A national postal operator stacks letter trays and small parcels onto pallets by hand. The lifting injures staff, and night shifts are hard to fill. It will tender for a four-axis palletizing robot arm for fenced cells; press shops will be offered the same arm for feeding blanks.

The load hangs from a gripper and must stay level everywhere. If power fails, the arm must hold it. Depot electricians do the repairs, so motors, gearing, bearings and connectors must be catalogue types. The arm stands on existing pedestals, in paper dust. The control cabinet is bought separately.

The maker is a mid-sized robot builder with machining, assembly and paint shops. Its suppliers offer moulding, forging, casting, sheet metal, welding, gear cutting, plating and electronics.

| Need | Target or limit |
|---|---|
| Volume | 300 a year |
| Payload with gripper | 10 kg |
| Reach from turning axis | 1,510 mm |
| Nearest pick | 500 mm out, tool face 700 mm above the foot |
| Highest place | 800 mm out, tool face 1,000 mm above the foot |
| Tool level, empty to full | within 0.25° |
| Repeatability | ±0.1 mm |
| Top speed, axes 1 to 4 | 420 / 420 / 370 / 720 °/s |
| Torque about tool axis | 42 N m |
| Base turn | ±150° |
| Mass without cabinet | 160 kg at most |
| Supply | three-phase 380 V, 3 kW |
| Protection | IP54 |
| Pedestal | 420 mm square plate, four M16 on a 320 mm square; connectors may overhang at the rear |
| Tool face | ISO 9409-1-50-4-M6 |
| Gripper supply | two 8 mm air tubes, twelve 24 V signals |
| Price without cabinet | 9,000 US dollars |

The designer's answer:

**What full stretch asks**

The worst steady load is 10 kg at 1,510 mm. I set the shoulder 210 mm ahead of the turning axis. The upper arm is 600 mm, the forearm 590 mm, and the tool axis lies 110 mm beyond the wrist pivot. With the shoulder on the turning axis the links would have to be 210 mm longer, and the first motor would lose its place there.

A tool that stays level moves without turning, so the shoulder feels the payload at the wrist pivot: 10 × 9.81 × 1.19 = 117 N m. With the arm's own weight I estimate 330 N m at the shoulder and 124 N m at the elbow.

**Keeping the tool level**

A fifth drive at the wrist could level the tool. If it were like the tool's own motor and gear unit, it would weigh 3.1 kg and cost the shoulder 3.1 × 9.81 × 1.19 = 36 N m, besides its price. Two parallelograms of rods do the job without a motor, and the price aim settles it.

A post on the turret holds a rear rod parallel to the upper arm. The rod keeps a rocker on the elbow axis level. A front rod from the rocker does the same for the wrist cradle.

Rods fail near dead centre, so the crank angles matter. The front crank is 133 mm forward and 103 mm up, which puts one dead centre at 37.8° of forearm rise. The forearm works from 20° up to 70° down. Some rise is needed: with a forearm no higher than level, the tool face stops at 422 + 600 − 79 = 943 mm. At 20° the front rod still has a lever of 168 × sin 17.8° = 51 mm. The rear crank, 230 mm back and 70 mm up, never has less than 70 mm.

**Links side by side, elbow driven directly**

The upper arm stands beside the forearm, so the two fold past each other. A fork round the forearm would twist less, but needs a second arm and bearing. A closed box section takes the twist.

The elbow motor and its reducer could sit at the shoulder and work through a drive rod, which would spare the shoulder 7.3 × 9.81 × 0.6 = 43 N m. But the nearest pick folds the elbow by 141° and full reach straightens it to 0°. Dead centres lie 180° apart, so a drive rod would keep only a third of its lever at each end, and full reach is where the elbow works hardest. The motor goes on the elbow, which can then travel from −20° to 155°.

**Three motor sizes, four axes**

At 1.3 m, 0.1 mm is 16 seconds of arc. Three minutes of play in a plain planetary gearbox would be 1.1 mm, so axes 1 to 3 get cycloidal reducers. Their main bearings also carry the links, which saves separate joint bearings.

- Axes 1 and 2 each have a 1.5 kW motor and a 57:1 reducer. The motor gives 9.55 × 57 × 0.8 = 435 N m; the reducer's 412 N m rating governs.
- Axis 3 has 750 W and 81:1: 2.4 × 81 × 0.8 = 155 N m.
- Axis 4 has 400 W and a 50:1 strain-wave unit with its own bearing: 1.27 × 50 × 0.66 = 42 N m.

Spring brakes in the motors hold 16 × 57 = 912 N m at the shoulder and 4 × 81 = 324 N m at the elbow.

Six M14 screws hold the upper arm to its reducer. At 76 kN each they grip 3,200 N m by friction (0.15 × 76 kN × 281 mm of summed radii), against a peak of 1,029 N m. Bare screw heads would press the aluminium with about 450 MPa. Hardened 28 mm washers bring that to 173 MPa.

**Castings for 300 a year**

Die-casting tools for pieces this large would not pay back at 300 a year. Weldments would need many plates, jigs and stress relief. Sand casting gives closed, curved boxes from cheap patterns, so the large pieces have draft, as a rule 1°, and stock only where they are machined.

Base and turret are ductile iron: the base stands still, the turret only turns about its own axis, and iron is cheap and stiff. Upper arm, forearm, wrist cradle and rocker are A356 aluminium, the first three with main walls of 6 to 7 mm. In iron at the same walls they would weigh 2.6 times as much, and the shoulder has only a fifth of its torque to spare.

The post is the exception. It stands on the turret, where weight costs no shoulder torque, and its bending tips the tool. Iron is 2.3 times as stiff as aluminium in the same shape.

**Rods that can be set**

The payload and the wrist's weight put about 16.5 N m on the cradle, so the front rod pulls 16.5 / 0.051 = 0.32 kN at rest and 0.96 kN in a 3 g stop. An 18 × 2 mm steel tube is ample: the weakest section, its studs' 9.4 mm necks, carries 14 MPa of 355. Each rod has a right-hand and a left-hand M12 end, so turning it changes its length by 3.5 mm a turn. A tenth of a degree at the tool is about 9° of turn at the shortest lever. Half the payload hangs on the flange during setting, which splits the sag between empty and full.

**Cables through a turning base**

The first motor stands on the turning axis, so no cable can pass there. A hollow reducer with an offset motor would clear the way at a higher price. Instead the cables lie in a loop round a pedestal inside the 369 mm drum, on an acetal liner, and allow ±170°. They leave through the turret, where those of the first two motors branch off; the rest climb the arm in one 32 mm conduit. Air and signals end on the forearm's top plate.

A felt ring closes the drum under the turret. Lip seals and O-rings close the gearing, gaskets the covers, and grommets the cable holes.

**Putting it together, and repairs**

The base stands on an open trestle, because the first reducer's carrier screws go in from below. The turret hangs over it while the cable loop is clipped to both, then comes down. Shoulder reducer, upper arm, shoulder motor and post follow. The wrist is built into the forearm on a bench, and rocker, rods, conduit and covers come last.

Each motor of axes 1 to 3 comes out with its input gear after its plugs and four screws. The brake leaves with it, so shoulder and elbow must be propped first. If a prop slips, the arm falls on the electrician, so both joints need locking pins, their strength to be worked out. A dead motor cannot drive the arm to the pins' pose, so a hoist must carry it there with the brake released. The lead to the wrist motor has its own plugs and can be changed alone.

**Check against the brief**

- Payload: met on torque at full stretch, by the weight estimate: 330 of 412 N m at the shoulder, 124 of 155 N m at the elbow. The torque over a whole cycle, accelerations included, is still to be worked out.
- Reach: met, 210 + 600 + 590 + 110 = 1,510 mm.
- Nearest pick: met; the arm comes in to 450 mm at that height.
- Highest place: met; the point needs 6.5° of forearm rise, and the tool face can reach 1,145 mm.
- Level: to be tested. I estimate 0.17° at worst. A 3 g stop may tip the tool by over a degree for a moment. That breaks the 0.25°, so the controller needs a gentler stop.
- Repeatability: to be tested.
- Speeds: met as top speeds on axes 1 to 3, 421 °/s at 4,000 rpm and 370 °/s at 5,000. Axis 4 needs 6,000 rpm, but strain-wave units of this size usually allow about 5,600 on grease; one approved for 6,000 must be found. The controller must be set to lower speeds with load and reach.
- Tool torque: met at peak, 3 × 42 = 126 N m. Continuous use has no margin and rests on an assumed efficiency; this must be measured, and a stronger motor taken if it falls short.
- Base turn: met, ±170°.
- Mass: met by estimate, 140 of 160 kg.
- Supply: voltage met. The motors add up to 4.15 kW, and one of 1.5 kW gives 3.5 kW at 1,500 rpm when its reducer is at its 1,029 N m peak, so 3 kW can hold only as a mean; to be tested on the depot's cycle, and capped by the controller if exceeded.
- IP54: to be tested.
- Pedestal: met by the bolts and by the foot, which is 372 mm square. Higher up, a stop of the base turn straight ahead would overhang the plate's front edge by 9 mm. The stop and its lug on the turret therefore stand 24° round toward a corner. There the base reaches 206 mm forward, within the plate's 210 mm, and stays 48 mm from the anchor bolt's axis. That axis's zero marks lie on top of the stop and of the turret's disc, out of the lug's path.
- Tool face: met in bolts, recess, dowel hole and outer rim, which is 63 mm across as in the standard. The gear unit fixes the flange screws on a 58 mm circle, and a rim that enclosed their 11 mm head bores would be over 69 mm across. So the bores notch the rim in eight places, and the heads sit 12 mm deep, on the wider disc behind it; the lands between the notches still centre a tool.
- Gripper supply: air met as far as the forearm. Hoses go on from there through a ring on the wrist. Signals missed: twelve cores and pins leave none for the 0 V return, so cable and socket need more.
- Power failure: met at rest, with brakes of 912 against 330 N m and 324 against 124 N m. Whether they bear stops from full speed has to be worked out.
- Catalogue spares: missed in one point. Motors, gear units, bearings and connectors are bought types, but the input gears on the motors of axes 1 to 3 are made to drawing. Gears from the reducer maker's catalogue must replace them; their fit on shafts and seals has to be checked.
- Price: not costed; that must be done before the tender. Rods in place of a fifth drive, shared drives, sand patterns and reducers that serve as bearings all aim at it.

Weak spots: the polyurethane stops take a jog, not a run at full speed. A runaway arm could break through, so the stop of the base turn must be sized to catch it loaded at top speed, with longer buffers in the 20° a side beyond the brief's ±150°. A runaway shoulder or elbow mostly meets the wrist's stops first, which sit too near the pivot to catch it without overloading the rods. Stronger stops or safety-rated limits for both joints are needed, and the manual must demand a fence that encloses the arm's full reach with gripper and load. The conduit bends tightly over the elbow, which may shorten cable life; its radius must be checked against the cables' least, and widened if smaller. The small power plug in the wrist lead must come from a series approved for 380 V; its room in the forearm has to be checked. The rods are unguarded, so the fence is essential.

Seven needs are still missed, and the model that follows doesn't have them: the locking pins, the catalogue input gears, a stop of the base turn that catches a runaway, limits that do so at shoulder and elbow, the approved plug, a strain-wave unit approved for 6,000 rpm, and the signals' return. All of them must be worked out and made before release.

design.py (build123d, millimetres) builds the pieces and their assembly, and ends with product, the parts list, where each made piece names the folder of its shop programs. Its other words: bodies: what moves as one, the first standing still; joins: how the copies of a body hold; joints: a tree, each at 0 in the pose drawn; loops: pins that close a linkage; couples: gears, screws, belts and cables; order: each copy with the way it comes from, and how far; show: about six seconds of the product at work; stands: false if it is held, hung or bolted down; mounted: what a wall, door or bench holds; yearly: how many are made in a year; spec: the ratings, loads, sizes and flows of such a product; drives: what moves each axis; tools: tool points with their payload; harnesses: wires and cables with their ends, holds and runs, cut to length. Part 1 of 4:

FILE: design.py
"""Four-axis palletizing and press-tending arm: 10 kg, 1510 mm reach. The arm points to -x, the motors to -y, the levelling rods lie on +y."""
import math
from functools import cache
from typing import NamedTuple

from build123d import *


UP, DOWN, REAR, FORE, LINK, MOTOR = (0, 0, 1), (0, 0, -1), (1, 0, 0), (-1, 0, 0), (0, 1, 0), (0, -1, 0)
CUT = Mode.SUBTRACT
COARSE = {3: 0.5, 4: 0.7, 5: 0.8, 6: 1.0, 8: 1.25, 10: 1.5, 12: 1.75, 14: 2.0}
DRAFT, PAD_DRAFT, LEAD_IN, SPOT_FACE, DRILL_POINT = 1, 3, 0.5, 2, 140
GATE_PAD = (26, 12)
SEAL_LEAD_IN = (30, 2)  # angle and length of the cone by which an O-ring enters its bore


class Holes(NamedTuple):
    """Like holes: their mouths, the way out of the metal, and their kind (drilled, blind, faced, reamed, tapped, tapped through)."""
    at: list
    out: tuple
    d: float
    depth: float
    kind: str = "drilled"
    fine: float = 0

    @property
    def pitch(self):
        return self.fine or COARSE[self.d]


def polar(r, angle):
    return r * math.cos(math.radians(angle)), r * math.sin(math.radians(angle))


def circle_of(d, count, first=0):
    return [polar(d / 2, first + 360 * k / count) for k in range(count)]


def corners(a, b):
    return [(-a, -b), (a, -b), (a, b), (-a, b)]


# ---- Axes and pose
SHOULDER_X, SHOULDER_Z, UPPER_ARM, FOREARM, J4_X = -210, 422, 600, 590, -110
LEAN, DROOP = 40, 2.5  # upper arm above the rearward level, forearm below the forward level
REAR_CRANK, FRONT_CRANK = (230, 70), (-133, 103)
MOST_RISE, MOST_DROOP, OVERRUN = 20, 70, 1.5  # the forearm's working band about level, and the turn from the end of a range to its stop pad
SHOULDER = Pos(SHOULDER_X, 0, SHOULDER_Z)
ARM = SHOULDER * Rot(0, -LEAN, 0)
ELBOW = Pos((ARM * Pos(UPPER_ARM, 0, 0)).position)
FORE_ARM = ELBOW * Rot(0, -DROOP, 0)
WRIST = Pos((FORE_ARM * Pos(-FOREARM, 0, 0)).position)
POST_X, POST_Z = SHOULDER_X + REAR_CRANK[0], SHOULDER_Z + REAR_CRANK[1]


# ---- Servo motors: flange face on z = 0, shaft toward -z, sockets toward +x
class Servo(NamedTuple):
    frame: float
    flange: float
    flat: float
    body: float
    length: float
    cap: float
    spigot: float
    spigot_length: float
    bolt_circle: float
    screw: float
    shaft: float
    shaft_length: float
    key: float
    key_length: float
    key_depth: float
    end_screw: float
    power: tuple  # socket face x, z and the plug's diameter
    encoder: tuple

    @property
    def bolts(self):
        return circle_of(self.bolt_circle, 4, 45)

    @property
    def key_z(self):
        return -self.shaft_length + self.key_length / 2 + 4


SERVO_130 = Servo(frame=130, flange=12, flat=86, body=188, length=230, cap=79, spigot=110, spigot_length=5, bolt_circle=145, screw=8,
                  shaft=22, shaft_length=48, key=6, key_length=32, key_depth=3.5, end_screw=6, power=(86, 136, 31), encoder=(50, 210, 31))
SERVO_80 = Servo(frame=80, flange=10, flat=52, body=175, length=202, cap=48, spigot=70, spigot_length=3, bolt_circle=90, screw=6,
                 shaft=19, shaft_length=35, key=6, key_length=25, key_depth=3.5, end_screw=5, power=(60, 150, 17), encoder=(35, 191, 17))
SERVO_60 = Servo(frame=60, flange=7, flat=30, body=140, length=140, cap=0, spigot=50, spigot_length=3, bolt_circle=70, screw=5,
                 shaft=14, shaft_length=30, key=5, key_length=12, key_depth=3, end_screw=5, power=(30, 104, 24), encoder=())
PLUG_LENGTH, PLUG_THREAD = 22, 6


# ---- Cycloidal reducers: output face on z = 0, motor toward +z, cranks on the x axis
class Cycloid(NamedTuple):
    outer: float
    spigot: float
    pilot: float
    bolt_circle: float
    screw: float
    nose: float
    flange: tuple
    back: float
    length: float
    outputs: list
    output_screw: float
    dowel: tuple  # its place on x and its diameter
    discs: tuple  # first face and thickness
    pin_circle: float
    pin: float
    throw: float
    module: float
    sun: int
    planet: int
    motor_face: float
    hub: float  # of the input gear, and its seal's outside
    seal: float

    @property
    def bolts(self):
        return circle_of(self.bolt_circle, 16, 11.25)

    @property
    def crank(self):
        return self.module * (self.sun + self.planet) / 2

    @property
    def ratio(self):
        return 1 + PINS * self.planet / self.sun


def two_threes(middle, x, y):
    return [(0, middle), (0, -middle), *corners(x, y)]


PINS, SEAL_WIDTH, CORD, CORD_GROOVE = 40, 7, 2, (2.8, 1.5)  # O-rings are squeezed 25% and fill 75% of their grooves
CARRIER_RING = 40  # lies inside the carrier's screws, so that none of their holes passes it by
LARGE = Cycloid(outer=190, spigot=160, pilot=135, bolt_circle=175, screw=8, nose=8, flange=(28, 52), back=64, length=76, outputs=two_threes(43, 28, 40), output_screw=14,
                dowel=(-55, 10), discs=(28, 11.5), pin_circle=142, pin=5, throw=1.2, module=1.5, sun=20, planet=28, motor_face=142, hub=35, seal=52)
SMALL = Cycloid(outer=133, spigot=113, pilot=94, bolt_circle=123, screw=5, nose=7, flange=(22, 41), back=52, length=62, outputs=two_threes(34, 20, 28), output_screw=10,
                dowel=(-38, 8), discs=(22, 9), pin_circle=101, pin=3.6, throw=0.9, module=1, sun=18, planet=36, motor_face=136, hub=30, seal=47)
DIAMOND_LAND, DIAMOND_FLANK, DIAMOND_NOSE = 0.2, 30, 2  # heads of the carriers' dowels: land over diameter, flank angle and lead-in
DIAMOND_FIT, DIAMOND_PRESS = 0.01, 0.02  # their heads are ground under size (g6) and their shanks over size (p6)
J1_FACE, J2_FACE, J3_FACE = 151, 82, 86  # the reducers' output faces: z, y, y
# The carrier screws' 76 and 38 kN press the aluminium with 173 MPa under these washers, and hold 3200 and 1170 N m by friction
WASHERS = {14: (15, 28, 2.5), 10: (10.5, 20, 2)}
BONDED_SEALS = {6: (6.7, 11, 1), 5: (5.7, 9, 1)}  # keep the grease out of the input gears' bores

# ---- Strain-wave unit, size 25, and tool flange; z from the wrist pivot
WAVE_FLANGE, WAVE_BODY, WAVE_OUTPUT, WAVE_SPIGOT, WAVE_RATIO = 107, 85, 71, 81, 50
WAVE_TOP, WAVE_NECK, WAVE_END, WAVE_FACE, WAVE_FLAT = -13, -24, -56, -60, 41.5
WAVE_BOLTS, WAVE_OUTPUTS, WRIST_SEAL = circle_of(96, 10), circle_of(58, 8, 22.5), (24, 5)
FLANGE_D, FLANGE_STEP, FLANGE_RIM, FLANGE_HEIGHT, FLANGE_FLAT, FLANGE_PILOT = 108, 63, 9, 19, 53, 20
TOOL_CIRCLE, TOOL_RECESS, TOOL_RECESS_DEPTH = 50, 31.5, 6  # ISO 9409-1-50-4-M6

# ---- Base
FOOT, FOOT_CORNER, FOOT_PAD, FOOT_TOP, SOLE, SOLE_PAD, ANCHORS = 372, 18, 23, 20, 3, 100, 320
FELT_R, FELT, FELT_TRACK, FELT_SQUEEZE = 174.5, (6, 5), 232, 0.3  # dust seal between the drum and the turret
DRUM_R, DRUM_TOP, DRUM_WALL, DRUM_FLOOR, RIB_WIDTH, RIB_TOP = 184.5, FELT_TRACK - FELT[1] * (1 - FELT_SQUEEZE), 7, 17, 30, 194
BOX_END, BOX_HALF, BOX_BOTTOM, BOX_TOP, BOX_WALL, BOX_RIM, BOX_BLEND = 283, 95, 12, 203, 7, 17, 16
PEDESTAL_R, PEDESTAL_WALL, PEDESTAL_ROOF = 73, 8, 20
DRAIN_AT, HOSE_CLIP_AT = (PEDESTAL_R + 5, 0, J1_FACE - PEDESTAL_ROOF / 2), (150, 22)  # a hose leads the old grease of J1 to the port on the box
DRAIN_PORT, DRAIN_THREAD, DRAIN_HEAD = (254, BOX_HALF, 121), 16, 9
LINER_R, LINER_ANGLES, LINER_SCREWS = (87, 170), (35, 298), [polar(96, angle) for angle in (45, 165, 285)]  # the cable loop glides on it
GLIDE_TAPE, GLIDE_Z = 0.5, (24, 204)  # and on this, round the drum's wall
LUG_X, LUG_HALF, LUG_TOP = -211, 33, 224
STOP_X, STOP_HALF, STOP_SEAT, STOP_TOP, STOP_SCREW_X, STOP_PAD_AT = (-219, -194), 14, 213, 245, -203, (-207, 234)
STOP_TURN = Rot(0, 0, 24)  # brings the J1 stop and its lug round toward a corner, so that the stop stays within the pedestal's plate
PAD_D, PAD_HEIGHT = 14, 6
SHEET, PLATE, RUBBER, GASKET = 2, 4, 2, 1.6  # the gaskets' rubber is squeezed 20%
LID_X, LID_HALF, LID_Z = (194, 281), 82, BOX_TOP + 1
BOX_MIDDLE, PANEL_X = (BOX_BOTTOM + BOX_TOP) / 2, BOX_END + GASKET + PLATE
RATING_PLATE, RATING_AT = (58, 104), (250, 135)
SOCKET_Y, SOCKET_Z, SOCKET_SCREWS, SOCKET_CUTOUT = 50, 80, corners(16, 41.5), (35, 65)  # rectangular connector, size 10B
AIR_INLETS = [(0, 62), (0, 98)]
BOARD, BOARD_CORNER, BOARD_Z, BOARD_PILLAR, BOARD_HOLES = (140, 48, 1.6), 3, 158, 10, corners(65, 19)
FLOOR_CLIP_AT, FLOOR_CLIP_ANGLE, FLOOR_BOSS, EARTH_AT, EARTH_SEAT = 117, -50, 22, (235, -55), 29

# ---- Turret
DISC_R, DISC_LIP, DISC_UNDER, DISC_RELIEF, DISC_TOP, TURRET_LUG = 191, 184, 226, 233, 243, 211
HUB_R, WELL_FLOOR, SKIRT_R, SKIRT_FRONT, SKIRT_WALL, MOTOR_PAD = 98, 254, 108, -84, 9, 134
SKIRT_EDGE = [(-86, 388), (-59, 355), (-28, 325), (3, 300), (41, 276), (81, 259), (112, 251)]
HOUSING_R, HOUSING_WALL, HOUSING_Y, HOUSING_FLOOR, J2_PLUG_R = 104, 7, (-58, 41), -46, 74
LEG_Y, LEG_PROW = (-56, 38), 12
LEG_ROWS = [(238, -186, -158), (252, -192, -167), (270, -202, -182), (290, -212, -201), (310, -233, -226), (340, -262, -260)]  # z, x of the prow, x of the flanks
TUNNEL = [(SKIRT_FRONT, 230), (SKIRT_FRONT, 338, 8), (-174, 304, 14), (-123, 230)]
LEG_WALL, LEG_POCKET = 12, [(-92, 270), (-92, 372, 5), (-106, 392), (-228, 330), (-188, 290, 20), (-164, 256, 6), (-130, 256)]
STOP_RIB_R, STOP_RIB_Y, STOP_RIB_ANGLES, J2_PAD_AT, J2_LUG_HALF = 127, (18, 66), (210 + OVERRUN, 278), (116, 56), 27
REAR_RIB_ANGLES = (-22, 9)  # its pad meets the upper arm one degree behind the range
TIE_PADS, TIE_PAD_TOP = [(x, s * 147) for x in (-35, 70) for s in (-1, 1)], 248
RING_AT, RING_TURN, RING_PLATE, RING_SCREWS, RING_BORE = (106, -102), 46, 56, corners(22, 22), 45
SADDLE_X, SADDLE_Y = -106, 105
MARK, MARK_SCREWS, TURRET_MARK_X = (18, 16), [(-5, -3.5), (5, -3.5)], -180
LOOP_CLIP_AT, LOOP_CLIP_ANGLE, LOOP_BOSS = 121, -78, 203

# ---- Upper arm: shoulder at the origin, elbow on +x
ARM_HUB_R, ARM_HEAD_R, ARM_HUB_Y, ARM_HEAD_Y, ARM_WALL = 101, 72, 44, 52, 7
ARM_INNER, ARM_INNER_EDGE, ARM_PARTING, ARM_OUTER_EDGE, ARM_OUTER = 68, 80, 100, 135, 153
ARM_BACK, ARM_BACK_FALL, ARM_STRIP_STEP = [(128, 65), (190, 54), (270, 49), (350, 51), (432, 57), (520, 64)], 4, 2.5
ARM_BELLY = [(100, -93), (200, -83), (300, -72), (400, -60), (480, -52), (525, -54)]
ARM_STRIP = [(137, 15), (207, 2), (287, -2), (357, 1), (437, 10), (510, 18)], [(145, -58), (207, -42), (287, -28), (357, -21), (437, -13), (510, -9)]
ARM_CHAMFER, ARM_FLOOR, HUB_SEAT, HEAD_SEAT, HUB_MOUTH_R, HEAD_MOUTH_R = 19, 92, 104, 106, 75, 57
ARM_END, ARM_SCOOP = UPPER_ARM + ARM_HEAD_R + 1.6, [(490, 160), (545, 146), (590, 122), (630, 112), (690, 110)]
ARM_CLAMPS, CLAMP_PAD = [(158, -20), (452, 8)], 157
J3_STOP_R, J3_STOP_Y, J3_STOP_ANGLES = 96, 54, (150, 210)
LUG_NOTCH_ANGLE, LUG_NOTCH_R, LUG_FACE = 155, 88, ARM_INNER - 1  # zero notch of J3, in the forearm's lug
HEAD_NOTCH_ANGLE = LUG_NOTCH_ANGLE - 90  # the upper arm's notch faces it when the two arms stand square

# ---- Forearm: elbow at the origin, wrist on -x. Rows: x, bottom, top, the side band's edges, half width, half width of top and bottom
FOREARM_ROWS = [(-590, -27, 29, -6, 10, 24, 17), (-545, -21, 53, 6, 23, 25, 13), (-490, -7, 73, 22, 41, 29, 13), (-425, 9, 95, 38, 61, 31, 14),
                (-360, 21, 110, 50, 77, 33, 15), (-295, 27, 118, 57, 89, 35, 16), (-230, 26, 119, 55, 93, 36, 17), (-170, 12, 114, 43, 92, 37, 18),
                (-120, -11, 107, 24, 88, 37, 20), (-75, -41, 98, -6, 79, 38, 24), (-35, -65, 87, -43, 72, 38, 30), (0, -72, 76, -61, 66, 38, 33), (22, -67, 68, -59, 60, 38, 33)]
FOREARM_WALL, ELBOW_R, ELBOW_Y, ELBOW_FLOOR, J3_PLUG_R = 6, 74, (-40, 50), -28, 52
FOREARM_END = ELBOW_R + 0.2
WINDOW = [(-238, 80, 9), (-160, 85, 150), (-91, 77, 9), (-106, 36, 9), (-160, 57, 150)]
TIP_R, TIP_HALF, TIP_BLOCK, TIP_BLOCK_HALF, TIP_HOLE = 34, 25, Plane((-559, 0, 63), x_dir=(0.94, 0, 0.34), z_dir=(-0.34, 0, 0.94)), 19.5, 20
TIP_BUSH = Plane(TIP_BLOCK.location * Pos(0, -4, -3.5) * Rot(20, 0, 0))  # leans aside, so that the lead passes the J4 motor at low picks
# The toes stop the wrist just outside the working band: each lies so, in the cradle's frame, when it meets its pad. Their faces are set for the pads
LOWER_TOE, UPPER_TOE, TOE_WIDTH = [(-28, -9), (-48, -9), (-47, -19), (-18, -26)], [(-22, 3), (-49, 3), (-33, 27), (-14, 21)], 16
SERVICE_LENGTH, SERVICE_HALF, SERVICE_THICK, SERVICE_SLOPE = 127, 27, 4, 9.5
GLAND_THREAD, GLAND_SEAT, GLAND_ROOF = 36, 5, 9
SERVICE = Plane(Pos(-61, 0, 101) * Rot(0, SERVICE_SLOPE, 0)).offset(-GASKET)
SERVICE_SCREWS, AIR_OUTLETS, USER_SOCKET = [(x, y) for x in (-120, -34) for y in (-21.5, 21.5)], [(-80, -9), (-96, 9)], (-50, 0)
J3_PAD_AT = (-86, 60, 18)

# ---- Wrist cradle: pivot at the origin. At the top of the band the front rod has a lever of 51 mm, 18 degrees from dead centre.
# With the payload it then pulls the horn with 0.32 kN at rest and 0.96 kN in a 3 g stop (45 MPa in the wall, 1.9 kN on the rocker's inner bearing).
CUP_R, CUP_FLARE, CUP_TOP, CUP_WALL, EAR_R, EAR_Y = 55.5, 19, 118, 7, 33, (26, 49)
CUP_RIM = [(-62, 0), (-33, 9), (-14, 21), (5, 36), (27, 56), (45, 77), (64, 104)]  # y, z
HORN_Y, PIN_BOSS_R, CAP_SCREWS, CAP_THICK = (54, 123), 15, circle_of(50, 4), 3
HORN_WALL = [(38, -1), (57, CUP_TOP + CUP_WALL)]  # y, z of the inside of the wall under the horn
TOE_PAD_X, TOE_PAD_Y, LEDGE_END, LEDGE_GAP, LEDGE_TOP = -43, 9, -36, 1.5, 12  # ledges with the wrist's stop pads
GUIDE_AT, GUIDE_D, GUIDE_BORE, GUIDE_WIDTH, GUIDE_FOOT = (-61, -47, 24), 30, 22, 16, 20
TAPER_BORE, TAPER_OD, TAPER_WIDTH, PIVOT_D, PIVOT_SHOULDER, PIVOT_SEAL = 17, 40, 13.25, 22, 34, 35  # 30203
PIVOT_SEAT, PIVOT_COLLAR = 24, (28, 4)  # the shaft is pressed in up to its collar; its seal tracks pass the bore freely
SHIM = (28, TAPER_OD - 0.1, 0.5)  # chosen in steps of 0.05 until the pivot has no play

# ---- Levelling links
# The rods are set with half the payload on the flange and the forearm fully raised: the front one with the upper arm upright, the rear one with it level
ROCKER_Y, ROCKER_HUB_Y, ROCKER_HUB_R, ROCKER_PAD, REAR_BOSS_Y, FRONT_BOSS_END = (185, 200), (141, 203), 26, 95, (173, 214), 211
ROCKER_SCREWS, ROCKER_FLANGE, ROCKER_SHAFT_SCREWS, ROCKER_SADDLE_Y = circle_of(43, 4), 46, circle_of(34, 4, 45), 191
ROCKER_RIB, ROCKER_RIB_ROOT = (14, 158), (-12, -9)  # width and y of the rib that keeps the front arm from bending aside
BALL_BORE, BALL_OD, BALL_WIDTH, BALL_SEAT, BALL_SPACER = 17, 35, 10, 144, 33  # 6003
POST_Y, POST_WIDTH, POST_SEAT, POST_FOOT, POST_TOE = (168, 184), 48, 244, 14, 122
EYE_LENGTH, EYE_BALL, EYE_WIDTH, EYE_THREAD = 50, 22.2, 16, 12
ROD_D, ROD_WALL, STUD_START, STUD_THREAD, STUD_COLLAR, STUD_PLUG = 18, 2, 32, 30, 10, 20
SADDLE, SADDLE_AXIS, CONDUIT_D, CLAMP_SCREWS, CLAMP_HALF = (70, 25, 48), 25, 32, 53, (70, 28, 22.5)
CLAMP_BORE, CLAMP_SLEEVE, SLEEVE_PROUD = CONDUIT_D - 1, (6.4, 8, 40), 0.2  # the clamps squeeze the conduit; their screws bear on steel sleeves


# ---- Holes of the castings
BASE_HOLES = {
    "anchor": Holes([(x, y, FOOT_PAD) for x, y in corners(ANCHORS / 2, ANCHORS / 2)], UP, 18, FOOT_PAD),
    "jacking": Holes([(x, y, FOOT_PAD) for x, y in corners(172, 141)], UP, 10, FOOT_PAD, "tapped through"),
    "floor dowel": Holes([(141, -172, FOOT_PAD), (-141, 172, FOOT_PAD)], UP, 9.8, FOOT_PAD),
    "carrier": Holes([(x, y, J1_FACE) for x, y in LARGE.outputs], UP, 15, PEDESTAL_ROOF),
    "carrier seat": Holes([(x, y, J1_FACE - PEDESTAL_ROOF) for x, y in LARGE.outputs], DOWN, 24, SPOT_FACE, "faced"),
    "carrier dowel": Holes([(LARGE.dowel[0], 0, J1_FACE)], UP, LARGE.dowel[1], LARGE.dowel[1] + 1, "reamed"),
    "sump": Holes([(0, 0, J1_FACE)], UP, 12, 14, "blind"),
    "drain": Holes([DRAIN_AT], REAR, 10, 10, "tapped", 1),
    "drain way": Holes([DRAIN_AT], REAR, 7, DRAIN_AT[0] - 2),
    "stop": Holes([tuple((STOP_TURN * Pos(STOP_SCREW_X, 0, STOP_SEAT)).position)], UP, 8, 19, "tapped through"),
    "lid": Holes([(x, y, LID_Z) for x, y in [(213, -75), (275, -75), (275, 0), (275, 75), (213, 75)]], UP, 4, 8, "tapped"),
    "panel": Holes([(BOX_END, y, BOX_MIDDLE + z) for y, z in corners(86, 83)], REAR, 5, 10, "tapped"),
    "rating": Holes([(RATING_AT[0] + x, -BOX_HALF, RATING_AT[1] + z) for x, z in corners(24, 47)], MOTOR, 3, 6, "tapped"),
    "port": Holes([DRAIN_PORT], LINK, DRAIN_THREAD, BOX_WALL + 3, "tapped through", 1.5),
    "clip": Holes([(*polar(FLOOR_CLIP_AT, FLOOR_CLIP_ANGLE), FLOOR_BOSS), (*HOSE_CLIP_AT, FLOOR_BOSS)], UP, 6, 12, "tapped"),
    "liner": Holes([(x, y, DRUM_FLOOR) for x, y in LINER_SCREWS], UP, 5, 9, "tapped"),
    "earth": Holes([(*EARTH_AT, EARTH_SEAT)], UP, 6, 11, "tapped"),
    "earth seat": Holes([(*EARTH_AT, EARTH_SEAT + SPOT_FACE)], UP, 22, SPOT_FACE, "faced"),  # bare metal
}
J1_SEAT, J1_MOTOR = J1_FACE + LARGE.flange[1], J1_FACE + LARGE.motor_face
J2_SEAT, J2_MOTOR = J2_FACE - LARGE.flange[1], J2_FACE - LARGE.motor_face
J3_SEAT, J3_MOTOR = J3_FACE - SMALL.flange[1], J3_FACE - SMALL.motor_face
RING = Pos(*RING_AT, DISC_TOP) * Rot(0, 0, RING_TURN)
POST_SCREWS, POST_DOWELS = [(POST_X + x, 144 + y) for x, y in corners(14, 12)], [(POST_X, 130), (POST_X, 158)]


def rib_pad(angle, facing):
    """The stud hole of a stop pad, in the end of a rib of the shoulder housing."""
    return Holes([tuple((SHOULDER * Rot(0, -angle, 0) * Pos(*J2_PAD_AT)).position)], tuple(Vector(facing).rotate(Axis.Y, -angle)), 4, 5, "tapped")


TURRET_HOLES = {
    "J1 case": Holes([(x, y, J1_SEAT) for x, y in LARGE.bolts], DOWN, 8, 18, "tapped"),
    "J1 motor": Holes([(x, y, J1_MOTOR) for x, y in SERVO_130.bolts], UP, 8, 15, "tapped"),
    "J1 grease": Holes([(MOTOR_PAD / 2 + 3, 0, 266)], REAR, 10, 12, "tapped through", 1),
    "J1 grease way": Holes([(MOTOR_PAD / 2 + 3, 0, 266)], REAR, 9, 30),
    "J2 case": Holes([(SHOULDER_X + x, J2_SEAT, SHOULDER_Z + z) for x, z in LARGE.bolts], LINK, 8, 18, "tapped"),
    "J2 motor": Holes([(SHOULDER_X + x, J2_MOTOR, SHOULDER_Z + z) for x, z in SERVO_130.bolts], MOTOR, 8, 15, "tapped"),
    "J2 grease": Holes([(SHOULDER_X, J2_MOTOR, SHOULDER_Z + s * J2_PLUG_R) for s in (1, -1)], MOTOR, 10, 24, "tapped through", 1),
    "post": Holes([(x, y, POST_SEAT) for x, y in POST_SCREWS], UP, 8, POST_SEAT - DISC_RELIEF, "tapped through"),
    "post dowel": Holes([(x, y, POST_SEAT) for x, y in POST_DOWELS], UP, 6, 7, "reamed"),
    "tie": Holes([(x, y + s * 11, TIE_PAD_TOP) for x, y in TIE_PADS for s in (-1, 1)], UP, 6, 10, "tapped"),
    "deck": Holes([(144, -8, DISC_TOP)], UP, 6, 5, "tapped"),  # for the user's clip
    "ring": Holes([tuple((RING * Pos(x, y)).position) for x, y in RING_SCREWS], UP, 6, DISC_TOP - DISC_RELIEF, "tapped through"),
    "saddle": Holes([(SADDLE_X + x, y, DISC_RELIEF) for x, y in corners(CLAMP_SCREWS / 2, SADDLE_Y)], DOWN, 6, DISC_TOP - DISC_RELIEF, "tapped through"),
    "clip": Holes([(*polar(LOOP_CLIP_AT, LOOP_CLIP_ANGLE), LOOP_BOSS)], DOWN, 6, 12, "tapped"),
    "mark": Holes([tuple((STOP_TURN * Pos(TURRET_MARK_X - x, y, DISC_TOP)).position) for y, x in MARK_SCREWS], UP, 3, 7, "tapped"),
    "stop pad": rib_pad(STOP_RIB_ANGLES[0], DOWN),
    "rear pad": rib_pad(REAR_RIB_ANGLES[1], UP),
}
ARM_HOLES = {
    "J2 carrier": Holes([(x, J2_FACE, z) for x, z in LARGE.outputs], MOTOR, 15, HUB_SEAT - J2_FACE),
    "J3 carrier": Holes([(UPPER_ARM + x, J3_FACE, z) for x, z in SMALL.outputs], MOTOR, 11, HEAD_SEAT - J3_FACE),
    "J2 dowel": Holes([(LARGE.dowel[0], J2_FACE, 0)], MOTOR, LARGE.dowel[1], LARGE.dowel[1] + 1, "reamed"),
    "J3 dowel": Holes([(UPPER_ARM + SMALL.dowel[0], J3_FACE, 0)], MOTOR, SMALL.dowel[1], SMALL.dowel[1] + 1, "reamed"),
    "grease": Holes([(0, HUB_SEAT, 0)], LINK, 10, HUB_SEAT - J2_FACE, "tapped through", 1),
    "rocker shaft": Holes([(UPPER_ARM + x, HEAD_SEAT - 3, z) for x, z in ROCKER_SHAFT_SCREWS], LINK, 5, 11, "tapped"),
    "clamp": Holes([(x, CLAMP_PAD, z + s * CLAMP_SCREWS / 2) for x, z in ARM_CLAMPS for s in (-1, 1)], LINK, 6, 13, "tapped"),
}
SIDE_PADS = [(-519, -33, 15), (-243, -39, 75)]
FOREARM_HOLES = {
    "case": Holes([(x, J3_SEAT, z) for x, z in SMALL.bolts], LINK, 5, 13, "tapped"),
    "motor": Holes([(x, J3_MOTOR, z) for x, z in SERVO_80.bolts], MOTOR, 6, 12, "tapped"),
    "grease seat": Holes([(0, ELBOW_FLOOR, s * J3_PLUG_R) for s in (1, -1)], MOTOR, 15, 1, "faced"),
    "grease": Holes([(0, ELBOW_FLOOR + 1, s * J3_PLUG_R) for s in (1, -1)], MOTOR, 10, 10, "tapped through", 1),
    "side pad": Holes([(x, y, z + s * 13) for x, y, z in SIDE_PADS for s in (-1, 1)], MOTOR, 5, 6, "tapped"),
    "service": Holes([tuple(SERVICE.from_local_coords(p)) for p in SERVICE_SCREWS], tuple(SERVICE.z_dir), 4, 7.5, "tapped"),
    "gland": Holes([tuple(SERVICE.offset(GLAND_SEAT).origin)], tuple(SERVICE.z_dir), GLAND_THREAD, GLAND_ROOF, "tapped through", 1.5),
    "stop pad": Holes([J3_PAD_AT], DOWN, 4, 5, "tapped"),
    "bush": Holes([tuple(TIP_BUSH.offset(8).origin)], tuple(TIP_BUSH.z_dir), TIP_HOLE, 22, "blind"),
}
CRADLE_PAD, EAR_HOLE_ANGLE = (-107, -59, -6), 110
NEAR_LEDGE, FAR_LEDGE = LOWER_TOE[0][1] + PAD_HEIGHT, UPPER_TOE[0][1] - PAD_HEIGHT
EAR_HOLE = Plane(Pos(-5, -sum(EAR_Y) / 2, 0) * Rot(0, 90 - EAR_HOLE_ANGLE, 0)).offset(EAR_R + 0.8)
CRADLE_HOLES = {
    "motor": Holes([(J4_X + x, y, WAVE_TOP) for x, y in SERVO_60.bolts], DOWN, 5, -WAVE_TOP, "tapped through"),
    "reducer": Holes([(J4_X + x, y, WAVE_TOP) for x, y in WAVE_BOLTS], DOWN, 5, 8.5, "tapped"),
    "near cap": Holes([(x, -EAR_Y[1], z) for x, z in CAP_SCREWS], MOTOR, 4, 10, "tapped"),
    "far cap": Holes([(x, EAR_Y[1], z) for x, z in CAP_SCREWS], LINK, 4, 10, "tapped"),
    "side pad": Holes([(CRADLE_PAD[0] + s * 7.5, *CRADLE_PAD[1:]) for s in (-1, 1)], MOTOR, 5, 5, "tapped"),
    "guide": Holes([(GUIDE_AT[0], GUIDE_AT[1] + GUIDE_FOOT, GUIDE_AT[2])], UP, 4, 10, "tapped"),
    "ear": Holes([tuple(EAR_HOLE.origin)], tuple(EAR_HOLE.z_dir), 5, 7, "tapped"),  # for the user's clip, like the side pads
    "rise pad": Holes([(TOE_PAD_X, -TOE_PAD_Y, NEAR_LEDGE)], DOWN, 4, 5, "tapped"),
    "droop pad": Holes([(TOE_PAD_X, TOE_PAD_Y, FAR_LEDGE)], UP, 4, 5, "tapped"),
}


def pin_holes(name, at, out):
    """The seat of a rod pin: an ISO 7379 shoulder screw, 12 x M10."""
    return {name + " thread": Holes([at], out, 10, 27, "tapped"), name: Holes([at], out, 12, 10, "reamed")}


CRADLE_HOLES |= pin_holes("pin", (FRONT_CRANK[0], HORN_Y[1], FRONT_CRANK[1]), LINK)
ROCKER_HOLES = {
    "cap": Holes([(x, ROCKER_HUB_Y[1], z) for x, z in ROCKER_SCREWS], LINK, 3, 8, "tapped"),
    "saddle": Holes([(s * CLAMP_SCREWS / 2, ROCKER_SADDLE_Y, ROCKER_PAD) for s in (-1, 1)], UP, 6, 12, "tapped"),
    **pin_holes("rear pin", (REAR_CRANK[0], REAR_BOSS_Y[1], REAR_CRANK[1]), LINK),
    **pin_holes("front pin", (FRONT_CRANK[0], HORN_Y[1] + EYE_WIDTH, FRONT_CRANK[1]), MOTOR),
}
POST_HOLES = {
    "foot": Holes([(x, y, POST_SEAT) for x, y in POST_SCREWS], DOWN, 9, POST_FOOT + 2),
    "dowel": Holes([(x, y, POST_SEAT) for x, y in POST_DOWELS], DOWN, 6, 7, "reamed"),
    **pin_holes("pin", (POST_X, REAR_BOSS_Y[1], POST_Z), LINK),
}


# ---- Features that the pieces share
def level(z):
    return Plane.XY.offset(z)


def side(y):
    """Sketch plane in x and z."""
    return Plane.XZ.offset(-y)


def across(x):
    """Sketch plane in y and z."""
    return Plane.YZ.offset(x)


def outline(points, mode=Mode.ADD):
    """A polygon in the open sketch; a third number rounds that corner."""
    with BuildSketch() as shape:
        Polygon(*[p[:2] for p in points], align=None)
        for radius in sorted({p[2] for p in points if len(p) == 3}):
            fillet([v for v in shape.vertices() if any(p[2:] == (radius,) and math.dist(p[:2], (v.X, v.Y)) < 0.01 for p in points)], radius)
    add(shape.sketch, mode=mode)


def turned(profile, at=(0, 0, 0), way=UP, mode=Mode.ADD):
    """Revolves a profile of (radius, height) about the line through at."""
    with BuildPart() as body:
        with BuildSketch(Plane.XZ):
            outline(profile)
        revolve(axis=Axis.Z)
    add(Plane(at, z_dir=way) * body.part, mode=mode)


def sleeve(bore, outer, start, end, **place):
    turned([(bore / 2, start), (outer / 2, start), (outer / 2, end), (bore / 2, end)], **place)


def boss(radius, start, end, parting=None, **place):
    """A round boss with draft, widest at the parting (or at its start)."""
    widest = start if parting is None else parting
    heights = [start, *([widest] if min(start, end) < widest < max(start, end) else []), end]
    turned([(0, start), *[(radius - drafted(h - widest), h) for h in heights], (0, end)], **place)


def drafted(height):
    return abs(height) * math.tan(math.radians(DRAFT))


def gate_pad(x, y, stock):
    """The small flat on the parting, facing +x, where the gate is milled off"""
    with BuildSketch(side(y)) as pad:
        with Locations((x + stock, 0)):
            Rectangle(6 + stock, GATE_PAD[0], align=(Align.MAX, Align.CENTER))
    extrude(pad.sketch, amount=GATE_PAD[1] / 2, both=True)


def sector(inner, outer, angles, centre=(0, 0)):
    """Part of a ring in the open sketch."""
    a, b = angles
    with Locations(centre):
        Circle(outer)
        Circle(inner, mode=CUT)
        Polygon((0, 0), polar(2 * outer, a), polar(2 * outer, (a + b) / 2), polar(2 * outer, b), align=None, mode=Mode.INTERSECT)


class Seat(NamedTuple):
    """A machined stepped bore: its mouth, the way out, and (diameter, depth from the mouth) for each step. Every step has a lead-in."""
    at: tuple
    out: tuple
    steps: list
    sealed: float = 0  # the step that an O-ring enters

    def lead_in(self, d):
        """Angle to the axis, and length."""
        return SEAL_LEAD_IN if d == self.sealed else (45, LEAD_IN)


def bore(*seats):
    with BuildPart() as tools:
        for seat in seats:
            profile, top = [(0, 0)], 0
            for d, depth in seat.steps:
                angle, length = seat.lead_in(d)
                profile += [(d / 2 + length * math.tan(math.radians(angle)), -top), (d / 2, -top - length), (d / 2, -depth)]
                top = depth
            turned([*profile, (0, -top)], seat.at, seat.out)
    add(tools.part, mode=CUT)


def drill(*groups):
    """Cuts groups of holes; blind ones end in the drill's point."""
    tools = []
    for holes in groups:
        r, depth = holes.d / 2, holes.depth
        core, past = {"tapped": lambda: (r - holes.pitch / 2, 2 * holes.pitch), "reamed": lambda: (r - 0.1, 1), "blind": lambda: (r, 0)}.get(holes.kind, lambda: (0, 0))()
        point = [(core, -depth), (core, -depth - past)] if past else []
        with BuildPart() as tool:
            turned([(0, 1), (r, 1), (r, -depth), *point, (0, -depth - past - core / math.tan(math.radians(DRILL_POINT / 2)))])
        tools += [Plane(at, z_dir=holes.out) * tool.part for at in holes.at]
    add(tools, mode=CUT)


def motor_seat(at, out, servo, reducer, wall):
    spigot = servo.spigot_length + 1
    return Seat(at, out, [(servo.spigot, spigot), (reducer.seal, spigot + SEAL_WIDTH + 3), (reducer.hub + 6, wall)])


BASE_SEATS = {"carrier": Seat((0, 0, J1_FACE + 5), UP, [(LARGE.pilot, 5)])}
TURRET_SEATS = {
    "J1 case": Seat((0, 0, J1_SEAT), DOWN, [(LARGE.spigot, 14)], LARGE.spigot),
    "J1 motor": motor_seat((0, 0, J1_MOTOR), UP, SERVO_130, LARGE, 22),
    "J2 case": Seat((SHOULDER_X, HOUSING_Y[1], SHOULDER_Z), LINK, [(LARGE.outer + 2, HOUSING_Y[1] - J2_SEAT), (LARGE.spigot, HOUSING_Y[1] - J2_SEAT + 14)], LARGE.spigot),
    "J2 motor": motor_seat((SHOULDER_X, J2_MOTOR, SHOULDER_Z), MOTOR, SERVO_130, LARGE, 24),
    "cable": Seat((*RING_AT, DISC_RELIEF), DOWN, [(RING_BORE, DISC_TOP - DISC_RELIEF + 1)]),
}
ARM_SEATS = {
    "J2": Seat((0, ARM_HUB_Y, 0), MOTOR, [(LARGE.outer + 2, 21), (LARGE.spigot + 4, 32), (LARGE.pilot, J2_FACE - ARM_HUB_Y)]),
    "J3": Seat((UPPER_ARM, ARM_HEAD_Y, 0), MOTOR, [(SMALL.outer + 2, 20), (SMALL.spigot + 4, 29), (SMALL.pilot, J3_FACE - ARM_HEAD_Y)]),
    "rocker shaft": Seat((UPPER_ARM, HEAD_SEAT, 0), LINK, [(ROCKER_FLANGE, 3)]),
}
FOREARM_SEATS = {
    "case": Seat((0, ELBOW_Y[1], 0), LINK, [(SMALL.outer + 2, ELBOW_Y[1] - J3_SEAT), (SMALL.spigot, ELBOW_Y[1] - J3_SEAT + 13)], SMALL.spigot),
    "motor": motor_seat((0, J3_MOTOR, 0), MOTOR, SERVO_80, SMALL, 21),
    "pivot": Seat((-FOREARM, TIP_HALF, 0), LINK, [(PIVOT_COLLAR[0] + 0.5, PIVOT_COLLAR[1]), (PIVOT_SEAT, 2 * TIP_HALF + 1)]),
}
EAR_STEPS = [(TAPER_OD, EAR_Y[1] - PIVOT_SHOULDER + 0.5), (PIVOT_SEAL, EAR_Y[1] - EAR_Y[0] + 1)]
CRADLE_SEATS = {
    "motor": Seat((J4_X, 0, 0), UP, [(SERVO_60.spigot, 3.5), (WRIST_SEAL[0], 4 + WRIST_SEAL[1]), (18, 14)]),
    "reducer": Seat((J4_X, 0, WAVE_TOP), DOWN, [(WAVE_SPIGOT, 2)]),
    "near ear": Seat((0, -EAR_Y[1], 0), MOTOR, EAR_STEPS),
    "far ear": Seat((0, EAR_Y[1], 0), LINK, EAR_STEPS),
}
ROCKER_SEATS = {"bearings": Seat((0, ROCKER_HUB_Y[1], 0), LINK, [(BALL_OD, ROCKER_HUB_Y[1] - BALL_SEAT), (BALL_OD - 5, ROCKER_HUB_Y[1] - ROCKER_HUB_Y[0] + 1)])}


# ---- Castings. Each is a body less its cored room; stock is what the foundry leaves on faces that are machined.
@cache
def base_body(stock=0):
    half = FOOT / 2
    with BuildPart() as base:
        with BuildSketch(level(BOX_BOTTOM)) as foot:
            RectangleRounded(FOOT, FOOT, FOOT_CORNER)
        extrude(amount=FOOT_PAD - BOX_BOTTOM, taper=DRAFT)
        extrude(foot.sketch, amount=BOX_BOTTOM + stock, dir=DOWN, taper=DRAFT)
        with BuildSketch(level(FOOT_TOP)):  # leaves a pad at each corner
            outline([p for k in range(4) for p in (tuple(Vector(x, y).rotate(Axis.Z, 90 * k))[:2] for x, y in [(half + 4, 124), (137, 137), (124, half + 4)])])
        extrude(amount=10, taper=-PAD_DRAFT, mode=CUT)
        with BuildSketch(level(SOLE)):
            Rectangle(FOOT + 8, FOOT - 2 * SOLE_PAD)
            Rectangle(FOOT - 2 * SOLE_PAD, FOOT + 8)
        extrude(amount=-10, taper=-PAD_DRAFT, mode=CUT)
        turned([(0, FOOT_TOP - 1), (DRUM_R, FOOT_TOP - 1), (DRUM_R - drafted(DRUM_TOP + stock - FOOT_TOP), DRUM_TOP + stock), (0, DRUM_TOP + stock)])
        with BuildPart():  # the drum's blend into the foot
            turned([(0, FOOT_TOP - 1), (DRUM_R + 9, FOOT_TOP - 1), (DRUM_R + 1, FOOT_TOP + 1.5, 7), (DRUM_R - 1, FOOT_TOP + 9), (0, FOOT_TOP + 9)])
            with BuildSketch(level(BOX_BOTTOM)):
                Rectangle(FOOT - 2, FOOT - 2)
            extrude(amount=30, taper=DRAFT, mode=Mode.INTERSECT)
        with BuildPart():  # datum ribs
            with BuildSketch(across(0)):
                outline([(-half + 0.3, SOLE + 10), (half - 0.3, SOLE + 10), (half - 3.5, RIB_TOP + 1), (-half + 3.5, RIB_TOP + 1)])
            extrude(amount=RIB_WIDTH, both=True)
            with BuildSketch(side(0)):
                outline([(-RIB_WIDTH / 2 - 2, 0), (RIB_WIDTH / 2 + 2, 0), (RIB_WIDTH / 2 - 1, RIB_TOP, 13.5), (1 - RIB_WIDTH / 2, RIB_TOP, 13.5)])
            extrude(amount=FOOT, both=True, mode=Mode.INTERSECT)
        with BuildSketch(across(140)):  # connector box
            top = BOX_HALF - 0.5 - drafted(BOX_TOP - BOX_BOTTOM) * 0.6
            outline([(0.5 - BOX_HALF, BOX_BOTTOM), (BOX_HALF - 0.5, BOX_BOTTOM), (top, BOX_TOP, 9), (-top, BOX_TOP, 9)])
        extrude(amount=BOX_END + stock - 140)
        with BuildPart():  # its blends into the drum
            for z, flank in ((FOOT_TOP - 1, BOX_HALF - 0.8), (BOX_TOP - 9, top - 0.2)):
                with BuildSketch(level(z)):
                    r = DRUM_R - 0.3 - drafted(z - FOOT_TOP)
                    centre = Vector(math.sqrt((r + BOX_BLEND) ** 2 - (flank + BOX_BLEND) ** 2), flank + BOX_BLEND)
                    outline([tuple(centre * 0.8)[:2], (centre.X, flank - BOX_WALL), (centre.X, centre.Y)])
                    with Locations(Pos(centre)):
                        Circle(BOX_BLEND, mode=CUT)
            loft()
            mirror(about=Plane.XZ)
        with BuildSketch(level(BOX_TOP - 1)):  # seat of the lid
            with Locations((sum(LID_X) / 2, 0)):
                RectangleRounded(LID_X[1] - LID_X[0], 2 * LID_HALF, 4)
        extrude(amount=LID_Z - BOX_TOP + 1 + stock, taper=PAD_DRAFT)
        with BuildSketch(side(4 - BOX_HALF)):  # seats of the rating plate and the drain port
            with Locations(RATING_AT):
                Rectangle(*RATING_PLATE)
        extrude(amount=4)
        sleeve(0, 28, -4, 0, at=DRAIN_PORT, way=LINK)
        with BuildSketch(Plane(STOP_TURN * side(0).location)):  # lug of the J1 stop
            outline([(-170, LUG_TOP), (LUG_X, LUG_TOP), (LUG_X, 206), (-189, 184), (-170, 178)])
        extrude(amount=LUG_HALF, both=True)
    return base.part


@cache
def base_room(stock=0):
    """The cable room round the pedestal, and the inside of the box"""
    inner = DRUM_R - DRUM_WALL
    rim, pilot = J1_FACE + 5 + stock, LARGE.pilot / 2 - 4
    with BuildPart() as room:
        turned([(0, J1_FACE + 3), (pilot, J1_FACE + 3), (pilot + 1, rim), (PEDESTAL_R, rim), (PEDESTAL_R + 6, DRUM_FLOOR, 6), (inner, DRUM_FLOOR, 6),
                (inner - drafted(DRUM_TOP + 19), DRUM_TOP + 30), (0, DRUM_TOP + 30)])
        with BuildSketch(across(140)):
            with Locations((0, BOX_MIDDLE - 2)):
                RectangleRounded(2 * (BOX_HALF - BOX_WALL - 2), BOX_TOP - BOX_BOTTOM - 2 * BOX_WALL - 4, 8)
        extrude(amount=BOX_END - 14 - 140)
        with BuildSketch(across(200)):
            with Locations((0, BOX_MIDDLE)):
                RectangleRounded(2 * (BOX_HALF - BOX_RIM), BOX_TOP - BOX_BOTTOM - 2 * BOX_RIM, 8)
        extrude(amount=BOX_END + 20 - 200)
        with BuildSketch(level(BOX_TOP - 30)):
            with Locations((234, 0)):
                RectangleRounded(60, 2 * LID_HALF - 30, 8)
        extrude(amount=50)
        for at in BASE_HOLES["clip"].at + BASE_HOLES["earth seat"].at:
            sleeve(0, 20, -14, 0, at=at, mode=CUT)
        sleeve(0, 20, -8, 0, at=DRAIN_AT, way=REAR, mode=CUT)
    return room.part


def pedestal_room():
    inner, roof = PEDESTAL_R - PEDESTAL_WALL, J1_FACE - PEDESTAL_ROOF
    with BuildPart() as room:
        turned([(0, -10), (inner + 7, -10), (inner + 1, roof, 4), (0, roof)])
    return room.part


def stop_slot():
    """The block stands as deep in its slot as it is struck above it, so that the walls share the blow with its screw."""
    with BuildSketch(Plane(STOP_TURN * level(STOP_SEAT).location)) as slot:
        with Locations((STOP_X[1] + 6, 0)):
            RectangleRounded(40, 2 * STOP_HALF, 5.5, align=(Align.MAX, Align.CENTER))
    return slot.sketch


def make_base():
    with BuildPart() as base:
        add(base_body())
        add([base_room(), pedestal_room()], mode=CUT)
        bore(*BASE_SEATS.values())
        extrude(stop_slot(), amount=LUG_TOP - STOP_SEAT, mode=CUT)
        drill(*BASE_HOLES.values())
    return base.part


J2_AXIS = dict(at=(SHOULDER_X, 0, SHOULDER_Z), way=LINK)
POST_PAD = [(POST_X - 25, POST_TOE - 1, 3), (POST_X + 25, POST_TOE - 1, 3), (POST_X + 25, POST_Y[1], 3), (POST_X - 25, POST_Y[1], 3)]

@cache
def turret_body(stock=0):
    with BuildPart() as turret:
        seat, track, lip = J1_SEAT - stock, FELT_TRACK - stock, DISC_LIP - stock / 2
        turned([(0, seat), (HUB_R - drafted(stock), seat), (HUB_R + 1, DISC_RELIEF, 5), (FELT_R - 0.5, DISC_RELIEF), (FELT_R - 0.5, track), (lip, track), (lip, DISC_UNDER),
                (DISC_R, DISC_UNDER), (DISC_R - 0.4, DISC_TOP, 1.5), (0, DISC_TOP)])
        with BuildSketch(Plane(STOP_TURN * level(DISC_UNDER).location)):  # lug that meets the J1 stop
            with Locations((TURRET_LUG + 2, 0)):
                RectangleRounded(28, 2 * STOP_HALF, 3, align=(Align.MAX, Align.CENTER))
        extrude(amount=DISC_TOP - DISC_UNDER, taper=DRAFT)
        with BuildPart():  # skirt round the J1 motor
            with BuildSketch(level(DISC_TOP - 1)) as plan:
                Circle(SKIRT_R + 1)
                split(bisect_by=across(SKIRT_FRONT - 2))
                fillet(plan.vertices().group_by(Axis.X)[0], 12)
            extrude(amount=160, taper=DRAFT)
            with BuildSketch(level(WELL_FLOOR)) as well:
                Circle(SKIRT_R - SKIRT_WALL)
                split(bisect_by=across(SKIRT_FRONT + SKIRT_WALL + 1))
                fillet(well.vertices().group_by(Axis.X)[0], 5)
            extrude(amount=150, taper=-DRAFT, mode=CUT)
            with BuildSketch(side(0)):
                with BuildLine():
                    Spline(*SKIRT_EDGE)
                    Polyline(SKIRT_EDGE[-1], (SKIRT_EDGE[-1][0], 420), (SKIRT_EDGE[0][0], 420), SKIRT_EDGE[0])
                make_face()
            extrude(amount=SKIRT_R + 5, both=True, mode=CUT)
        with BuildSketch(level(DISC_TOP)):  # J1 motor pedestal
            RectangleRounded(MOTOR_PAD + 2, MOTOR_PAD + 2, 15)
        extrude(amount=J1_MOTOR + stock - DISC_TOP, taper=DRAFT)
        sleeve(0, 18, -8, 0, at=TURRET_HOLES["J1 grease"].at[0], way=REAR)
        with BuildPart():  # leg and bridge under the shoulder
            for z, prow, flank in LEG_ROWS:
                with BuildSketch(level(z)):
                    outline([(SKIRT_FRONT + 4, LEG_Y[0]), (SKIRT_FRONT + 4, LEG_Y[1]), (flank, LEG_Y[1], 3), (prow, LEG_PROW), (prow, -LEG_PROW), (flank, LEG_Y[0], 3)])
            loft()
            with BuildSketch(side(LEG_Y[1])):
                outline([(-200, LEG_ROWS[-1][0]), (SKIRT_FRONT + 4, LEG_ROWS[-1][0]), (SKIRT_FRONT + 4, 379), (-110, 420), (-200, 420)])
            extrude(amount=LEG_Y[1] - LEG_Y[0])
            with BuildSketch(side(0)):
                outline(TUNNEL)
            extrude(amount=70, both=True, mode=CUT)
            with BuildSketch(side(LEG_Y[1] - LEG_WALL)):
                outline(LEG_POCKET)
            extrude(amount=LEG_Y[1] - LEG_Y[0] - 2 * LEG_WALL, mode=CUT)
        near, far, rim = HOUSING_Y[0], HOUSING_Y[1] + stock, HOUSING_R - HOUSING_WALL
        turned([(0, near), (HOUSING_R, near, 2), (HOUSING_R, far), (0, far)], **J2_AXIS)
        turned([(0, near - 1), (rim, near - 1), (rim - 1, HOUSING_FLOOR, 3), (0, HOUSING_FLOOR)], mode=CUT, **J2_AXIS)
        with BuildSketch(side(HOUSING_FLOOR + 1)) as pad:  # J2 motor pad with its grease bosses
            with Locations((SHOULDER_X, SHOULDER_Z)):
                RectangleRounded(MOTOR_PAD + 2, MOTOR_PAD + 2, 15)
                SlotCenterToCenter(2 * J2_PLUG_R + 2, 26, rotation=90)
            fillet([v for v in pad.vertices() if abs(abs(v.X - SHOULDER_X) - 13) < 0.1 and abs(v.Y - SHOULDER_Z) < 70], 5)
        extrude(amount=HOUSING_FLOOR + 1 - J2_MOTOR + stock)
        for start, end in (STOP_RIB_ANGLES, REAR_RIB_ANGLES):  # ribs of the J2 stops
            with BuildSketch(Plane(SHOULDER * Rot(0, -start, 0))):
                outline([(HOUSING_R - 2, STOP_RIB_Y[0] - 14), (HOUSING_R + 4, STOP_RIB_Y[0] + 4, 10), (STOP_RIB_R, STOP_RIB_Y[0] + 16, 8), (STOP_RIB_R, STOP_RIB_Y[1], 3),
                         (HOUSING_R + 2, STOP_RIB_Y[1]), (HOUSING_R + 2, HOUSING_Y[1] - 2), (HOUSING_R - 2, HOUSING_Y[1] - 2)])
            revolve(axis=Axis(J2_AXIS["at"], MOTOR), revolution_arc=end - start)
        with BuildSketch(level(DISC_TOP - 1)):
            with Locations(*TIE_PADS):
                RectangleRounded(18, 44, 6)
        extrude(amount=TIE_PAD_TOP - DISC_TOP + 1, taper=15)
        with BuildSketch(level(DISC_TOP - 1)):
            outline(POST_PAD)
        extrude(amount=POST_SEAT - DISC_TOP + 1 + stock, taper=PAD_DRAFT)
        boss(9, DISC_RELIEF + 1, LOOP_BOSS, at=(*polar(LOOP_CLIP_AT, LOOP_CLIP_ANGLE), 0))  # holds the cable loop
    return turret.part


def turret_rooms():
    """The grease rooms of J1 and J2"""
    seat, neck, wall = LARGE.spigot / 2 - 4, LARGE.hub / 2 - 1, HOUSING_R - HOUSING_WALL - 2
    with BuildPart() as rooms:
        turned([(0, J1_SEAT - 10), (seat, J1_SEAT - 10), (seat - 1, DISC_TOP - 2, 6), (56, DISC_TOP + 1, 6), (55, J1_MOTOR - 21, 6), (neck, J1_MOTOR - 21), (neck, J1_MOTOR + 10),
                (0, J1_MOTOR + 10)])
        turned([(0, HOUSING_Y[1] + 10), (LARGE.outer / 2 - 3, HOUSING_Y[1] + 10), (LARGE.outer / 2 - 3, J2_SEAT + 4), (seat, J2_SEAT + 4), (seat, J2_SEAT - 22, 3), (wall, J2_SEAT - 30, 6),
                (wall, HOUSING_FLOOR + 9, 6), (neck, HOUSING_FLOOR + 9), (neck, J2_MOTOR - 10), (0, J2_MOTOR - 10)], **J2_AXIS)
    return rooms.solids()


NOTCH = (5, 3, 10)  # zero notches: width, depth, length


def make_turret():
    with BuildPart() as turret:
        add(turret_body())
        add(turret_rooms(), mode=CUT)
        split(bisect_by=Plane(STOP_TURN * across(TURRET_LUG).location), keep=Keep.BOTTOM)
        bore(*TURRET_SEATS.values())
        with BuildSketch(side(HOUSING_Y[1])):
            with Locations((SHOULDER_X - HOUSING_R, SHOULDER_Z)):
                SlotOverall(2 * NOTCH[1], NOTCH[0])
        extrude(amount=NOTCH[2], mode=CUT)
        drill(*TURRET_HOLES.values())
    return turret.part


def arm_outline(inset=0, back=ARM_BACK, belly=ARM_BELLY, hub=ARM_HUB_R, head=ARM_HEAD_R, leave=(66, 274, 97, 248)):
    """The upper arm from the side, in the open sketch: two hubs and the curves that leave them at the given angles."""
    def on(x, radius, angle):
        return Vector(x, 0) + Vector(polar(radius - inset, angle))
    with BuildSketch() as shape:
        with BuildLine():
            Spline(on(0, hub, leave[0]), *[(x, z - inset) for x, z in back], on(UPPER_ARM, head, leave[2]), tangents=[polar(1, leave[0] - 90), polar(1, leave[2] - 90)])
            ThreePointArc(on(UPPER_ARM, head, leave[2]), on(UPPER_ARM, head, 0), on(UPPER_ARM, head, leave[3]))
            Spline(on(UPPER_ARM, head, leave[3]), *[(x, z + inset) for x, z in belly[::-1]], on(0, hub, leave[1]), tangents=[polar(1, leave[3] - 90), polar(1, leave[1] - 90)])
            ThreePointArc(on(0, hub, leave[1]), on(0, hub, 180), on(0, hub, leave[0]))
        make_face()
    add(shape.sketch)


def strip_outline(inset=0):
    arm_outline(inset, *ARM_STRIP, hub=80, head=40, leave=(58, 277, 108, 240))


def arm_skin(wall=0):
    """The faceted beam, or with a wall the room inside it."""
    with BuildPart() as skin:
        with BuildSketch(side(ARM_INNER + ARM_STRIP_STEP + wall)):
            strip_outline()
        with BuildSketch(side(ARM_INNER_EDGE + wall)):
            arm_outline(wall - 0.4, [(x, z - ARM_BACK_FALL) for x, z in ARM_BACK])
        for y, inset in ((ARM_PARTING, wall - 1.5), (ARM_OUTER_EDGE - wall / 2, wall + 0.5), (ARM_OUTER - wall, ARM_CHAMFER + wall / 2)):
            with BuildSketch(side(y)):
                arm_outline(inset)
        loft(ruled=True)
        creases = [e for e in skin.edges() if e.bounding_box().size.Y < 0.1]
        fillet([e for e in creases if e.center().Y > ARM_PARTING + 1], 10 - wall)
        fillet([e for e in creases if abs(e.center().Y - ARM_INNER_EDGE - wall) < 0.1], 4)
    return skin.part


def arm_scoop(wall=0):
    """The head is scooped to clear the rocker."""
    with BuildSketch(Plane((0, -wall, 0))) as scoop:
        with BuildLine():
            Spline(*ARM_SCOOP)
            Polyline(ARM_SCOOP[-1], (ARM_SCOOP[-1][0], 170), (ARM_SCOOP[0][0], 170), ARM_SCOOP[0])
        make_face()
    return scoop.sketch


@cache
def arm_body(stock=0):
    with BuildPart() as arm:
        for y, inset in ((ARM_INNER, 1), (ARM_INNER + 2 * ARM_STRIP_STEP, -1.8)):  # raised strip
            with BuildSketch(side(y)):
                strip_outline(inset)
        loft()
        add(arm_skin())
        boss(ARM_HUB_R - 0.2, ARM_PARTING - 10, ARM_HUB_Y - stock, way=LINK)
        boss(ARM_HEAD_R - 0.2, ARM_PARTING - 10, ARM_HEAD_Y - stock, at=(UPPER_ARM, 0, 0), way=LINK)
        extrude(arm_scoop(), amount=100, both=True, mode=CUT)
        with BuildSketch(side(ARM_INNER_EDGE + 6)):  # lug of the J2 stop
            sector(ARM_HUB_R - 3, STOP_RIB_R - 1, (-J2_LUG_HALF, J2_LUG_HALF))
        extrude(amount=ARM_INNER_EDGE + 6 - ARM_HUB_Y - 4, taper=DRAFT)
        with BuildSketch(side(ARM_INNER_EDGE + 6)):  # lug of the J3 stop
            sector(ARM_HEAD_R - 3, J3_STOP_R, J3_STOP_ANGLES, (UPPER_ARM, 0))
        extrude(amount=ARM_INNER_EDGE + 6 - J3_STOP_Y, taper=DRAFT)
        gate_pad(ARM_END, ARM_PARTING, stock)
        with BuildSketch(side(ARM_OUTER_EDGE)):
            with Locations(*ARM_CLAMPS):
                SlotOverall(82, 30, rotation=90)
        extrude(amount=ARM_OUTER_EDGE - CLAMP_PAD - stock, taper=PAD_DRAFT)
    return arm.part


HUB_BOSS_R, HEAD_BOSS_R = 63, 45


@cache
def arm_room(stock=0):
    with BuildPart() as room:
        add(arm_skin(ARM_WALL))
        extrude(arm_scoop(ARM_WALL), amount=100, both=True, mode=CUT)
        with BuildSketch(side(ARM_OUTER + 30)):  # mouths of the two hubs
            with BuildLine():
                tip = ThreePointArc((104, 8), (116, -20), (100, -44))
                rim = ThreePointArc(polar(HUB_MOUTH_R, 52), (-HUB_MOUTH_R, 0), polar(HUB_MOUTH_R, -70))
                Line(rim @ 0, tip @ 0)
                Line(rim @ 1, tip @ 1)
            make_face()
        extrude(amount=ARM_OUTER + 30 - HUB_SEAT - 10)
        with BuildSketch(side(ARM_OUTER + 30).shift_origin((UPPER_ARM, ARM_OUTER + 30, 0))):
            with BuildLine():
                tip = ThreePointArc((-72, 27), (-86, 4), (-72, -19))
                rim = ThreePointArc(polar(HEAD_MOUTH_R, 118), (HEAD_MOUTH_R, 0), polar(HEAD_MOUTH_R, 235))
                Line(rim @ 0, tip @ 0)
                Line(rim @ 1, tip @ 1)
            make_face()
        extrude(amount=ARM_OUTER + 30 - HEAD_SEAT + 8)
        turned([(0, ARM_HUB_Y), (ARM_HUB_R + 8, ARM_HUB_Y), (ARM_HUB_R + 2, ARM_FLOOR - 2), (HUB_BOSS_R + 2, ARM_FLOOR, 4), (HUB_BOSS_R, HUB_SEAT), *([(HUB_BOSS_R, HUB_SEAT + stock)] if stock else []),
                (0, HUB_SEAT + stock)], way=LINK, mode=CUT)
        turned([(0, ARM_HEAD_Y), (ARM_HEAD_R + 8, ARM_HEAD_Y), (ARM_HEAD_R + 2, ARM_FLOOR), (HEAD_BOSS_R + 2, ARM_FLOOR + 3, 4), (HEAD_BOSS_R, HEAD_SEAT), *([(HEAD_BOSS_R, HEAD_SEAT + stock)] if stock else []),
                (0, HEAD_SEAT + stock)], (UPPER_ARM, 0, 0), LINK, CUT)
        for at in ARM_HOLES["clamp"].at:
            sleeve(0, 16, -21, 0, at=at, way=LINK, mode=CUT)
    return room.part


def make_upper_arm():
    with BuildPart() as arm:
        add(arm_body())
        add(arm_room(), mode=CUT)
        bore(*ARM_SEATS.values())
        with BuildSketch(side(ARM_HUB_Y + NOTCH[2])):
            with Locations((0, ARM_HUB_R + 0.5)):
                SlotOverall(2 * NOTCH[1], NOTCH[0], rotation=90)
        extrude(amount=NOTCH[2], mode=CUT)
        with BuildSketch(side(LUG_FACE)):
            with Locations(Pos(UPPER_ARM, 0) * Pos(polar(ARM_HEAD_R + 0.5, HEAD_NOTCH_ANGLE))):
                SlotOverall(2 * NOTCH[1], NOTCH[0], rotation=HEAD_NOTCH_ANGLE)
        extrude(amount=LUG_FACE - ARM_HEAD_Y, mode=CUT)
        drill(*ARM_HOLES.values())
    return arm.part


def forearm_skin(wall=0):
    """The arched eight-sided beam, or with a wall the room inside it."""
    with BuildPart() as skin:
        for x, bottom, top, low, high, half, edge in FOREARM_ROWS:
            steep = 1.25 if -150 < x < -20 else 1.05
            right = [(edge - 0.6 * wall, bottom + steep * wall, 5), (half - wall, low + wall / 4, 12), (half - wall, high - wall / 4, 12), (edge - 0.6 * wall, top - wall, 5)]
            if x < -20 or not wall:
                with BuildSketch(across(x)):
                    left, crown = [(-y, z, r) for y, z, r in right[::-1]], 2 * drafted(edge)
                    outline([corner[:2] for corner in right + left] if wall else [(0, bottom - crown), *right, (0, top + crown), *left])
        loft()
    return skin.part


def window(flares):
    """The forearm's window, widened by so much at each y."""
    with BuildPart() as opening:
        for y, flare in flares:
            with BuildSketch(side(y)):
                outline(WINDOW)
                offset(amount=flare)
        loft(ruled=True)
    return opening.part
